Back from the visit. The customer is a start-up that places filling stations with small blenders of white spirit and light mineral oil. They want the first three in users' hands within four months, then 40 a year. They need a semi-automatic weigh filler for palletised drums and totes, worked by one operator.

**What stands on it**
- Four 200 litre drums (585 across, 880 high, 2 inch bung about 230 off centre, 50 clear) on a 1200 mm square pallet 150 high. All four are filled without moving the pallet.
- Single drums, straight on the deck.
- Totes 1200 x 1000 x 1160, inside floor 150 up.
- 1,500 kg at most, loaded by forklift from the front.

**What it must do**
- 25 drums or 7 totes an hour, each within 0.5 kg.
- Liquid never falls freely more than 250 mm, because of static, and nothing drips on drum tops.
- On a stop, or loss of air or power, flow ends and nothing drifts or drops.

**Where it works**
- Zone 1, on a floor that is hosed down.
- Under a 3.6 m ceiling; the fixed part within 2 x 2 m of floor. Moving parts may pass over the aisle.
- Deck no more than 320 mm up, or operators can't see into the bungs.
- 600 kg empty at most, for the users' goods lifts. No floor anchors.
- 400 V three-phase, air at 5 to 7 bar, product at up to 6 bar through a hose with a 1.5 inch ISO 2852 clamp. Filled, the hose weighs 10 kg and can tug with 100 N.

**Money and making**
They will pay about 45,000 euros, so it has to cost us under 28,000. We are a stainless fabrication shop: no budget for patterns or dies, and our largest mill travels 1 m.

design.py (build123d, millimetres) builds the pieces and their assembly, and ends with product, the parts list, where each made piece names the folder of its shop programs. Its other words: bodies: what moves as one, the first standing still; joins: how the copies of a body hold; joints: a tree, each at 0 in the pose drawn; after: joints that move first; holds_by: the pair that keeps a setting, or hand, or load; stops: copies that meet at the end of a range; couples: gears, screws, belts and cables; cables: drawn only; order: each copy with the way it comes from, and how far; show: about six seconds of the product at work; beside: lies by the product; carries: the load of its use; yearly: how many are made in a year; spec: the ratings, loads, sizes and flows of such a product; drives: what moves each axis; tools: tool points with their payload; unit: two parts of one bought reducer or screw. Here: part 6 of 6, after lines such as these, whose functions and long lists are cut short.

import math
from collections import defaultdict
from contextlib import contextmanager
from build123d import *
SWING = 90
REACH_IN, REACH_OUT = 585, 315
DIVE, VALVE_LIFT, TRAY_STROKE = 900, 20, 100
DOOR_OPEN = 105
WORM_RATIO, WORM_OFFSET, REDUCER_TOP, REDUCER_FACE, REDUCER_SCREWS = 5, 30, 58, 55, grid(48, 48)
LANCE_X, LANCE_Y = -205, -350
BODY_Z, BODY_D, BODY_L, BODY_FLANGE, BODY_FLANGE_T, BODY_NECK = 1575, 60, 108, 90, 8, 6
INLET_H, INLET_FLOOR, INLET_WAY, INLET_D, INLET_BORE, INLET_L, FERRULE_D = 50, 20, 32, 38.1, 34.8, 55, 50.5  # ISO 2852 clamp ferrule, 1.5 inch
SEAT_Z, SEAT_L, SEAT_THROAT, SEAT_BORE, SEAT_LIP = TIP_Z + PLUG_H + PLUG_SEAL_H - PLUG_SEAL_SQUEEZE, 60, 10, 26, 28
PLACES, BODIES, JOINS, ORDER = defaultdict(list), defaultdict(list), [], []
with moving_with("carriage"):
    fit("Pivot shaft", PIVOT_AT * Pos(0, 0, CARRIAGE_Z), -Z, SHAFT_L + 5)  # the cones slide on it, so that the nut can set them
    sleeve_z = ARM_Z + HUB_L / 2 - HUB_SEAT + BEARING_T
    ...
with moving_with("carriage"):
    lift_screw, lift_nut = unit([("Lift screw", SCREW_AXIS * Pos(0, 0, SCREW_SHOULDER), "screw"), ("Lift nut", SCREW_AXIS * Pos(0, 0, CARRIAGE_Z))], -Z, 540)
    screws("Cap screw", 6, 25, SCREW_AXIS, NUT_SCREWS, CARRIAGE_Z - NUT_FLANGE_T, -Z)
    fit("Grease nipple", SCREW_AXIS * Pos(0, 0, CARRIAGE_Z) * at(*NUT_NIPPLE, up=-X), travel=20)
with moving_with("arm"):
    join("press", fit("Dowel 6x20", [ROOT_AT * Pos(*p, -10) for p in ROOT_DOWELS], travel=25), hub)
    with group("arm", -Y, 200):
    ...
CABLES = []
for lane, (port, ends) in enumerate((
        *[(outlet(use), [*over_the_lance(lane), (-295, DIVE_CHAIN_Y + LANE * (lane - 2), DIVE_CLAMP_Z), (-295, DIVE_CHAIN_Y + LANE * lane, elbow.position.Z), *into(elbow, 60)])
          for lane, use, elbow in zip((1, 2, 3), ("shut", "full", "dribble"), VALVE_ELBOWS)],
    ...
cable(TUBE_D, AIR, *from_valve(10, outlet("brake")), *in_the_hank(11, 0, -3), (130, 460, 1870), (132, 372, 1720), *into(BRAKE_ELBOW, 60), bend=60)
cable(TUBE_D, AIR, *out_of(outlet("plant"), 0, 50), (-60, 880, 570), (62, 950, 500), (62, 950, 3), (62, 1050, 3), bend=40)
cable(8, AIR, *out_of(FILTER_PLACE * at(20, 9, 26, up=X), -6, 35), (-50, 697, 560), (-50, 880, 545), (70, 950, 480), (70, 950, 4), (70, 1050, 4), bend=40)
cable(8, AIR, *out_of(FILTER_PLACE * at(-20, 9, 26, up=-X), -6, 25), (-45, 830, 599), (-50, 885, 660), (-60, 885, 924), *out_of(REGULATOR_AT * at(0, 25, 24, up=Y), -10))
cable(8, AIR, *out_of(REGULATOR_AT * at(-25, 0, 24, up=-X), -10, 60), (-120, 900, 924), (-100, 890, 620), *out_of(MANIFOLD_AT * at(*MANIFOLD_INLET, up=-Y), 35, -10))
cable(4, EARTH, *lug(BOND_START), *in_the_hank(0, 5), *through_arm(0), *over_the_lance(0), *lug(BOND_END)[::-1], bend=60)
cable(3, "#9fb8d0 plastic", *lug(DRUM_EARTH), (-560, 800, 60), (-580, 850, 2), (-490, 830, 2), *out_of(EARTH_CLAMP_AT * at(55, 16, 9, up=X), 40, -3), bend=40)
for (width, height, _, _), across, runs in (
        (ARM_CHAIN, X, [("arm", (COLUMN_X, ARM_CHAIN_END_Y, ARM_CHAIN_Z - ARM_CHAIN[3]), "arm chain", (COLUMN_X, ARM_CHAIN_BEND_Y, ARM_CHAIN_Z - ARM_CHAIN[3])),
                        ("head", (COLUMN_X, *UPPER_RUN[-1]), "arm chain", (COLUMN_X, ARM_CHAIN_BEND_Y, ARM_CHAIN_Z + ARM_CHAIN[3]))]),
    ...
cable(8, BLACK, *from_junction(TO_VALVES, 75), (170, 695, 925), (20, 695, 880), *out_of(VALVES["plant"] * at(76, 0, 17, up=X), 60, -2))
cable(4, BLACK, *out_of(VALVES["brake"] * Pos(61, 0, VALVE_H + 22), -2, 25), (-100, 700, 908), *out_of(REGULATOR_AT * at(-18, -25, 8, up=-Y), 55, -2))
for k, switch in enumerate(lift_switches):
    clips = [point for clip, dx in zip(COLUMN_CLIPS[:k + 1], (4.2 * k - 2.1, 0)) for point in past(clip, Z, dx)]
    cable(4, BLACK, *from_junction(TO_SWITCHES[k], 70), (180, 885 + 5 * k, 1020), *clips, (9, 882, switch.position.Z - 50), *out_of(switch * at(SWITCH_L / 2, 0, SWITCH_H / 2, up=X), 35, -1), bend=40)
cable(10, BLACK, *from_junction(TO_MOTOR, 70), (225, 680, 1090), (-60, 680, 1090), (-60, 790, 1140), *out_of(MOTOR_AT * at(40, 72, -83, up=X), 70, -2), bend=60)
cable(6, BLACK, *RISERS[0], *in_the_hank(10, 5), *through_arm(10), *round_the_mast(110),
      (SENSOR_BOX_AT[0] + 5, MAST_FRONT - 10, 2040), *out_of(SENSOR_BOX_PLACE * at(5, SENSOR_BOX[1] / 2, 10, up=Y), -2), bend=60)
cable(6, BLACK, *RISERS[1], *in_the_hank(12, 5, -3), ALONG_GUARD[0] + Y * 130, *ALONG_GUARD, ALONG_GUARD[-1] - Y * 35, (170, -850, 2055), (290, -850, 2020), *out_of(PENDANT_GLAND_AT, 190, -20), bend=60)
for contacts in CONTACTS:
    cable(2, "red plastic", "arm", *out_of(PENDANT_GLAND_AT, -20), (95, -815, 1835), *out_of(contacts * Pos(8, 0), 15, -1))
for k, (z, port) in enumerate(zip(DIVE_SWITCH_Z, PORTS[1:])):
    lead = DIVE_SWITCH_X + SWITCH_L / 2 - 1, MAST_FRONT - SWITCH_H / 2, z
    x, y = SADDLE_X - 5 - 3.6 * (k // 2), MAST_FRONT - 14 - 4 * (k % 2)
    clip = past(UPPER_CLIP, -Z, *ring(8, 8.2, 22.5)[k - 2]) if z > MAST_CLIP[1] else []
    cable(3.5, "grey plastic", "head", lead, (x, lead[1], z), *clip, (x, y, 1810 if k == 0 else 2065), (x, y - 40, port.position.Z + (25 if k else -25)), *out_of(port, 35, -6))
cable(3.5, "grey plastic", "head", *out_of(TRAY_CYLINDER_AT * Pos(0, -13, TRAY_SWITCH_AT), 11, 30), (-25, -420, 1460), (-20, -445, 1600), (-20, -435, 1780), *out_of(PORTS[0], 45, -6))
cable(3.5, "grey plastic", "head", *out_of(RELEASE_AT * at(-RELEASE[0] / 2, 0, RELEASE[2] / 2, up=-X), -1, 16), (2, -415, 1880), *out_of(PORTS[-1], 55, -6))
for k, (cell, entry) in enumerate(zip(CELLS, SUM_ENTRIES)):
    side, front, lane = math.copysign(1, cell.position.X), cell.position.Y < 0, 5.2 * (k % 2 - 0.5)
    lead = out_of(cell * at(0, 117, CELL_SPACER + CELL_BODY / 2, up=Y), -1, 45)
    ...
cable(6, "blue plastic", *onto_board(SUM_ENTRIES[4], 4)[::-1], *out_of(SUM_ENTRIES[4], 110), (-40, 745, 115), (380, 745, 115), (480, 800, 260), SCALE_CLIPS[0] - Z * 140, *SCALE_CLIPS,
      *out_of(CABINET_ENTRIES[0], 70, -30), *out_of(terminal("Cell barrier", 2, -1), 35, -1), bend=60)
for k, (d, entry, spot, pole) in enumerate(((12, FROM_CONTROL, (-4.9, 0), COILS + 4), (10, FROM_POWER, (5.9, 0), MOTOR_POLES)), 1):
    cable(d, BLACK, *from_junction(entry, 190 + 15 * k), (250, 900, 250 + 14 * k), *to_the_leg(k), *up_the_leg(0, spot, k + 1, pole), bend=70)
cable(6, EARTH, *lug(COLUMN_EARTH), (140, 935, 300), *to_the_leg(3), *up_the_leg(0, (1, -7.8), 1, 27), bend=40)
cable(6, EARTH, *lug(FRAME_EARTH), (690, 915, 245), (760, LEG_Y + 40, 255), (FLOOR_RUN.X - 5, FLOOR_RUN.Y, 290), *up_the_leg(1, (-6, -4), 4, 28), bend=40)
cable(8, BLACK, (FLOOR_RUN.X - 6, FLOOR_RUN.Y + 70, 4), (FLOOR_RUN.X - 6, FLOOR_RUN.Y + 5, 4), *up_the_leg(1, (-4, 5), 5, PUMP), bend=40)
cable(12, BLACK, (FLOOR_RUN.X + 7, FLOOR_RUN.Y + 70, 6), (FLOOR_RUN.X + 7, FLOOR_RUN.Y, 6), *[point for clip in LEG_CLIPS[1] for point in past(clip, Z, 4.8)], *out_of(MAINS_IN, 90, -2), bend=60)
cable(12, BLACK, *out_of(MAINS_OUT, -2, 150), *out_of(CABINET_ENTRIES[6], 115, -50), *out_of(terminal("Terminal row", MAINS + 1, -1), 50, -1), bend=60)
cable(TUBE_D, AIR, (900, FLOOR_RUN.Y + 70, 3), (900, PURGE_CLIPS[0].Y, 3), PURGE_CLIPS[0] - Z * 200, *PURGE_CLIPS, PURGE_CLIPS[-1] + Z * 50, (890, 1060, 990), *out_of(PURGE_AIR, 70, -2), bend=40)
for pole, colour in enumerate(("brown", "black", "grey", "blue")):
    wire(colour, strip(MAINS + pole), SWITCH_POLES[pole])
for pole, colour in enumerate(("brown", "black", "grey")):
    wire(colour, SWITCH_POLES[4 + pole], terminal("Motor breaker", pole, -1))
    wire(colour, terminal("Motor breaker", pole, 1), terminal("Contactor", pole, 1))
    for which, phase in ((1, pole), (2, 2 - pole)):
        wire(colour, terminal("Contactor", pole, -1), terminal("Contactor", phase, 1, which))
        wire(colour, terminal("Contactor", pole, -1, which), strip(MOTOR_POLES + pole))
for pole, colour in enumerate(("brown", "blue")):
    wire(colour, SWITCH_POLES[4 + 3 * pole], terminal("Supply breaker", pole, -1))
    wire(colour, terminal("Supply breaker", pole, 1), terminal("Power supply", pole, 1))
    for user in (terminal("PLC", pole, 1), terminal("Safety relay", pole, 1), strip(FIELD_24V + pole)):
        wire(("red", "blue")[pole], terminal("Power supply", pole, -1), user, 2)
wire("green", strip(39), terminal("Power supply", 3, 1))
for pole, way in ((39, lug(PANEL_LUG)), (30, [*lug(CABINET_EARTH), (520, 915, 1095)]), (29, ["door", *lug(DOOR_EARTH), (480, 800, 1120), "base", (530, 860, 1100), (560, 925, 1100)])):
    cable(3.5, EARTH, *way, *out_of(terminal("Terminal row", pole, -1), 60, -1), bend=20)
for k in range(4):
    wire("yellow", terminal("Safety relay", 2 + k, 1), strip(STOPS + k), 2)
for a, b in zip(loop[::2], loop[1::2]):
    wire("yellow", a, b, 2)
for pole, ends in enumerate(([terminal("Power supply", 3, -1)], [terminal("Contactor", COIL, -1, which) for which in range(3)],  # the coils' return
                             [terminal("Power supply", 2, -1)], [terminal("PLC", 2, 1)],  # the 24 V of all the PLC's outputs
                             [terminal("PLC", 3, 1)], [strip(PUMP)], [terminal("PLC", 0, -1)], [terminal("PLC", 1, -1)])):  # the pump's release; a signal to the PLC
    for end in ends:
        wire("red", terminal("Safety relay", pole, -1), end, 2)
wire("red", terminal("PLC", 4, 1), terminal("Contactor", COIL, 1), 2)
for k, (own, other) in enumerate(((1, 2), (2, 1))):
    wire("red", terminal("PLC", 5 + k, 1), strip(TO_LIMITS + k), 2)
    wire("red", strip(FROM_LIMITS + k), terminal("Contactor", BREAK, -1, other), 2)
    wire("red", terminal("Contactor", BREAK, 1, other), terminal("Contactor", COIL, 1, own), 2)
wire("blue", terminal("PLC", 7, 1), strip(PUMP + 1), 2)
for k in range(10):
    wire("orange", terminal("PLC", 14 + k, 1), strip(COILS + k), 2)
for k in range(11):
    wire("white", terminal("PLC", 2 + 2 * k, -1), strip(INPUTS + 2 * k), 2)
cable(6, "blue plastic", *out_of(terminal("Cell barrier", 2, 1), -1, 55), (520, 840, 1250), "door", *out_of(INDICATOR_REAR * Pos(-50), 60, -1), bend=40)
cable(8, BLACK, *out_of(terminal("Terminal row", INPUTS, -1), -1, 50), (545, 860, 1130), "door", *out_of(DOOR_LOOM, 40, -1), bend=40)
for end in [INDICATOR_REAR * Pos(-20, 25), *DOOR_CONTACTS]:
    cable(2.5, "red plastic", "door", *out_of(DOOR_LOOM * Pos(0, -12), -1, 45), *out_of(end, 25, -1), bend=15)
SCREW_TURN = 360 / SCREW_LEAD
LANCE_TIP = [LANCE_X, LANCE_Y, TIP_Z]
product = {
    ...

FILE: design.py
    "stops": [
        {"joint": "swing", "at": -SWING, "between": ["Caliper-1", swing_buffers[0]]},
        {"joint": "swing", "at": SWING, "between": ["Caliper-1", swing_buffers[1]]},
        {"joint": "reach", "at": -REACH_IN, "between": ["Saddle floor-1", reach_buffers[0]]},
        {"joint": "reach", "at": REACH_OUT, "between": ["Saddle floor-1", reach_buffers[1]]},
        {"joint": "valve", "at": 0, "between": ["Plug seal-1", "Valve seat-1"]},
        {"joint": "door", "at": 0, "between": ["Door-1", "Fixed hinge-1"]},
        {"joint": "door", "at": DOOR_OPEN, "between": ["Door frame-2", "Door gasket-1"]},
    ],
    "couples": [
        {"follows": "screw", "drive": "lift", "ratio": -SCREW_TURN, "between": [lift_screw, lift_nut], "unit": True},
        {"follows": "rotor", "drive": "screw", "ratio": WORM_RATIO, "between": ["Reducer worm-1", "Reducer wheel-1"], "unit": True},
        {"follows": "arm chain", "drive": "reach", "ratio": 0.5, "cable": True},
        {"follows": "dive chain", "drive": "dive", "ratio": 0.5, "cable": True},
    ],

    # Lift: 1.27 N m x 5 x 0.86 is 5.5 N m at 270 rpm, and the screw's efficiency is 0.25: 2900 N. Its lead angle of 2.4 degrees is a third of its friction angle.
    # Cylinders: rated at 70 % of their force at 6 bar, less any spring. The dive comes down on 1.5 bar, which only makes up for its friction, so it presses with its own weight.
    # Dive: the regulator's 6 bar give 754 N, under the magnets' 920 N. At every halt the spring clamp holds it with 600 N, against 235 N of lance and hose.
    # Foot valve: 6 bar of product opens it with 277 N at most, out to the lip's edge. The spring alone leaves 130 N after weight and friction, 1.5 MPa on the lip; air adds 630 N, which the seat's land shares.
    # At 4 mm it passes 40 mm2 for the dribble, and at 20 mm 450 mm2.
    "drives": [
        {"joint": "lift", "by": ["Motor housing-1", "Motor shaft-1"], "rated": 2500, "peak": 4000, "speed": 13},
        {"joint": "dive", "by": ["Dive cylinder-1", "Dive slider-1"], "rated": 520, "peak": 754, "speed": 150, "brake": True},
        {"joint": "valve", "by": ["Valve cylinder-1", "Valve piston-1"], "rated": 185, "peak": 264, "speed": 70},
        {"joint": "tray", "by": ["Tray cylinder-1", "Tray piston-1"], "rated": 73, "peak": 104, "speed": 200},
    ],
    "tools": [{"on": "Valve seat-1", "at": LANCE_TIP, "payload_kg": 10}],
    # Supplies: 400 V three-phase with N and PE, 2 A, through the purge unit and the main switch; 24 V DC, 4.2 A, from the power supply behind its own breaker; air at 5 to 7 bar, 100 l/min.
    # Zone 1: the cabinet is live only while it is purged and under pressure (Ex px); the motor is Ex eb, coils and switches Ex mb, boxes Ex e, contacts Ex de, and the scale Ex ia.
    # Lift motor, 0.6 A (2.5 A at start): motor breaker, line contactor, reversing pair with mechanical and electrical interlock, motor cable to the junction box, lead to the motor.
    # It runs only while a button is held. Each limit switch lies in its coil's circuit, and the PLC drops the line contactor at every halt.
    # A tray or lance that touches a drum weighs on the scale: at 10 kg the indicator's contact opens the down coil's circuit, and the PLC raises the lance.
    # Valves: PLC outputs of 0.5 A, control cable of 34 cores, valve lead, 3 W coils. Dive 5/3 with both sides charged in the middle, so that it never starts without back pressure;
    # tray 5/2, which stays where it is; the others 3/2, only "shut" open at rest. The button on the head, or one on the pendant, frees swing and reach while the lance is up.
    # Six dive switches, the tray switch, the head's button and the pressure switch: PLC inputs, by the control cable; those of the head by the sensor box and its trunk lead.
    # Four load cells, 87 ohm together: summing board, six-wire scale cable, barrier, indicator. Of its 5 V about 2 V reach the cells, 23 mA, and the sense pair measures them there.
    # Door and pendant buttons: PLC inputs, by the door loom and the pendant lead.
    # Both stop buttons lie in series in two channels of the safety relay, which cuts all three contactors, the 24 V of the PLC's outputs and the pump's release:
    # motor and pump stop, foot valve and plant's valve shut, and the brake and both clamps grip. Low air pressure does the same. A welded contactor bars the reset.
    # Panel, cabinet, door, column and frame each have an earth stud and wire; junction box and motor have the green and yellow core of their cables.
    # The cabinet loses 20 W through 0.7 m2 of sheet, and so runs 7 K warm.
    "beside": ["Earth clamp-1"],
    "cables": CABLES,
    "order": ORDER,
    # The pallet stands against the load stop, 75 forward of the deck's middle and flush with its front.
    "carries": [{"on": ["Deck plate-1"], "newtons": 15000}],
    "show": [
        {"move": {"door": DOOR_OPEN, "dive": DIVE}, "seconds": 1.2},
        {"move": {"latch": 90, "tray": TRAY_STROKE}, "seconds": 0.4},
        {"move": {"lift": -110, "reach": 200}, "seconds": 0.7},
        {"move": {"swing": 35}, "seconds": 0.7},
        {"move": {"tray": 0}, "seconds": 0.4},
        {"move": {"dive": 0}, "seconds": 1},
        {"move": {"valve": VALVE_LIFT}, "seconds": 0.3},
        {"move": {"dive": 650}, "seconds": 1.2, "steady": True},
        {"move": {"valve": 0}, "seconds": 0.3},
        {"move": {"dive": DIVE}, "seconds": 0.4},
        {"move": {"tray": TRAY_STROKE}, "seconds": 0.4},
        {"move": {"lift": 100, "reach": -300}, "seconds": 1},
    ],
    "spec": {
        "grams": 505000,
        "volts": 400,
        "watts": 300,
        "flows": [{"of": "water", "bar": 6, "in": [LANCE_X, LANCE_Y - INLET_FLOOR - INLET_L + 5, BODY_Z + INLET_H], "out": [LANCE_X + 22, LANCE_Y, SEAT_Z - 3],
                   "open": {"valve": VALVE_LIFT}, "shut": {"valve": 0}, "bore": 7}],  # the narrowest ring, between stem and throat, is 8 wide
    },
}
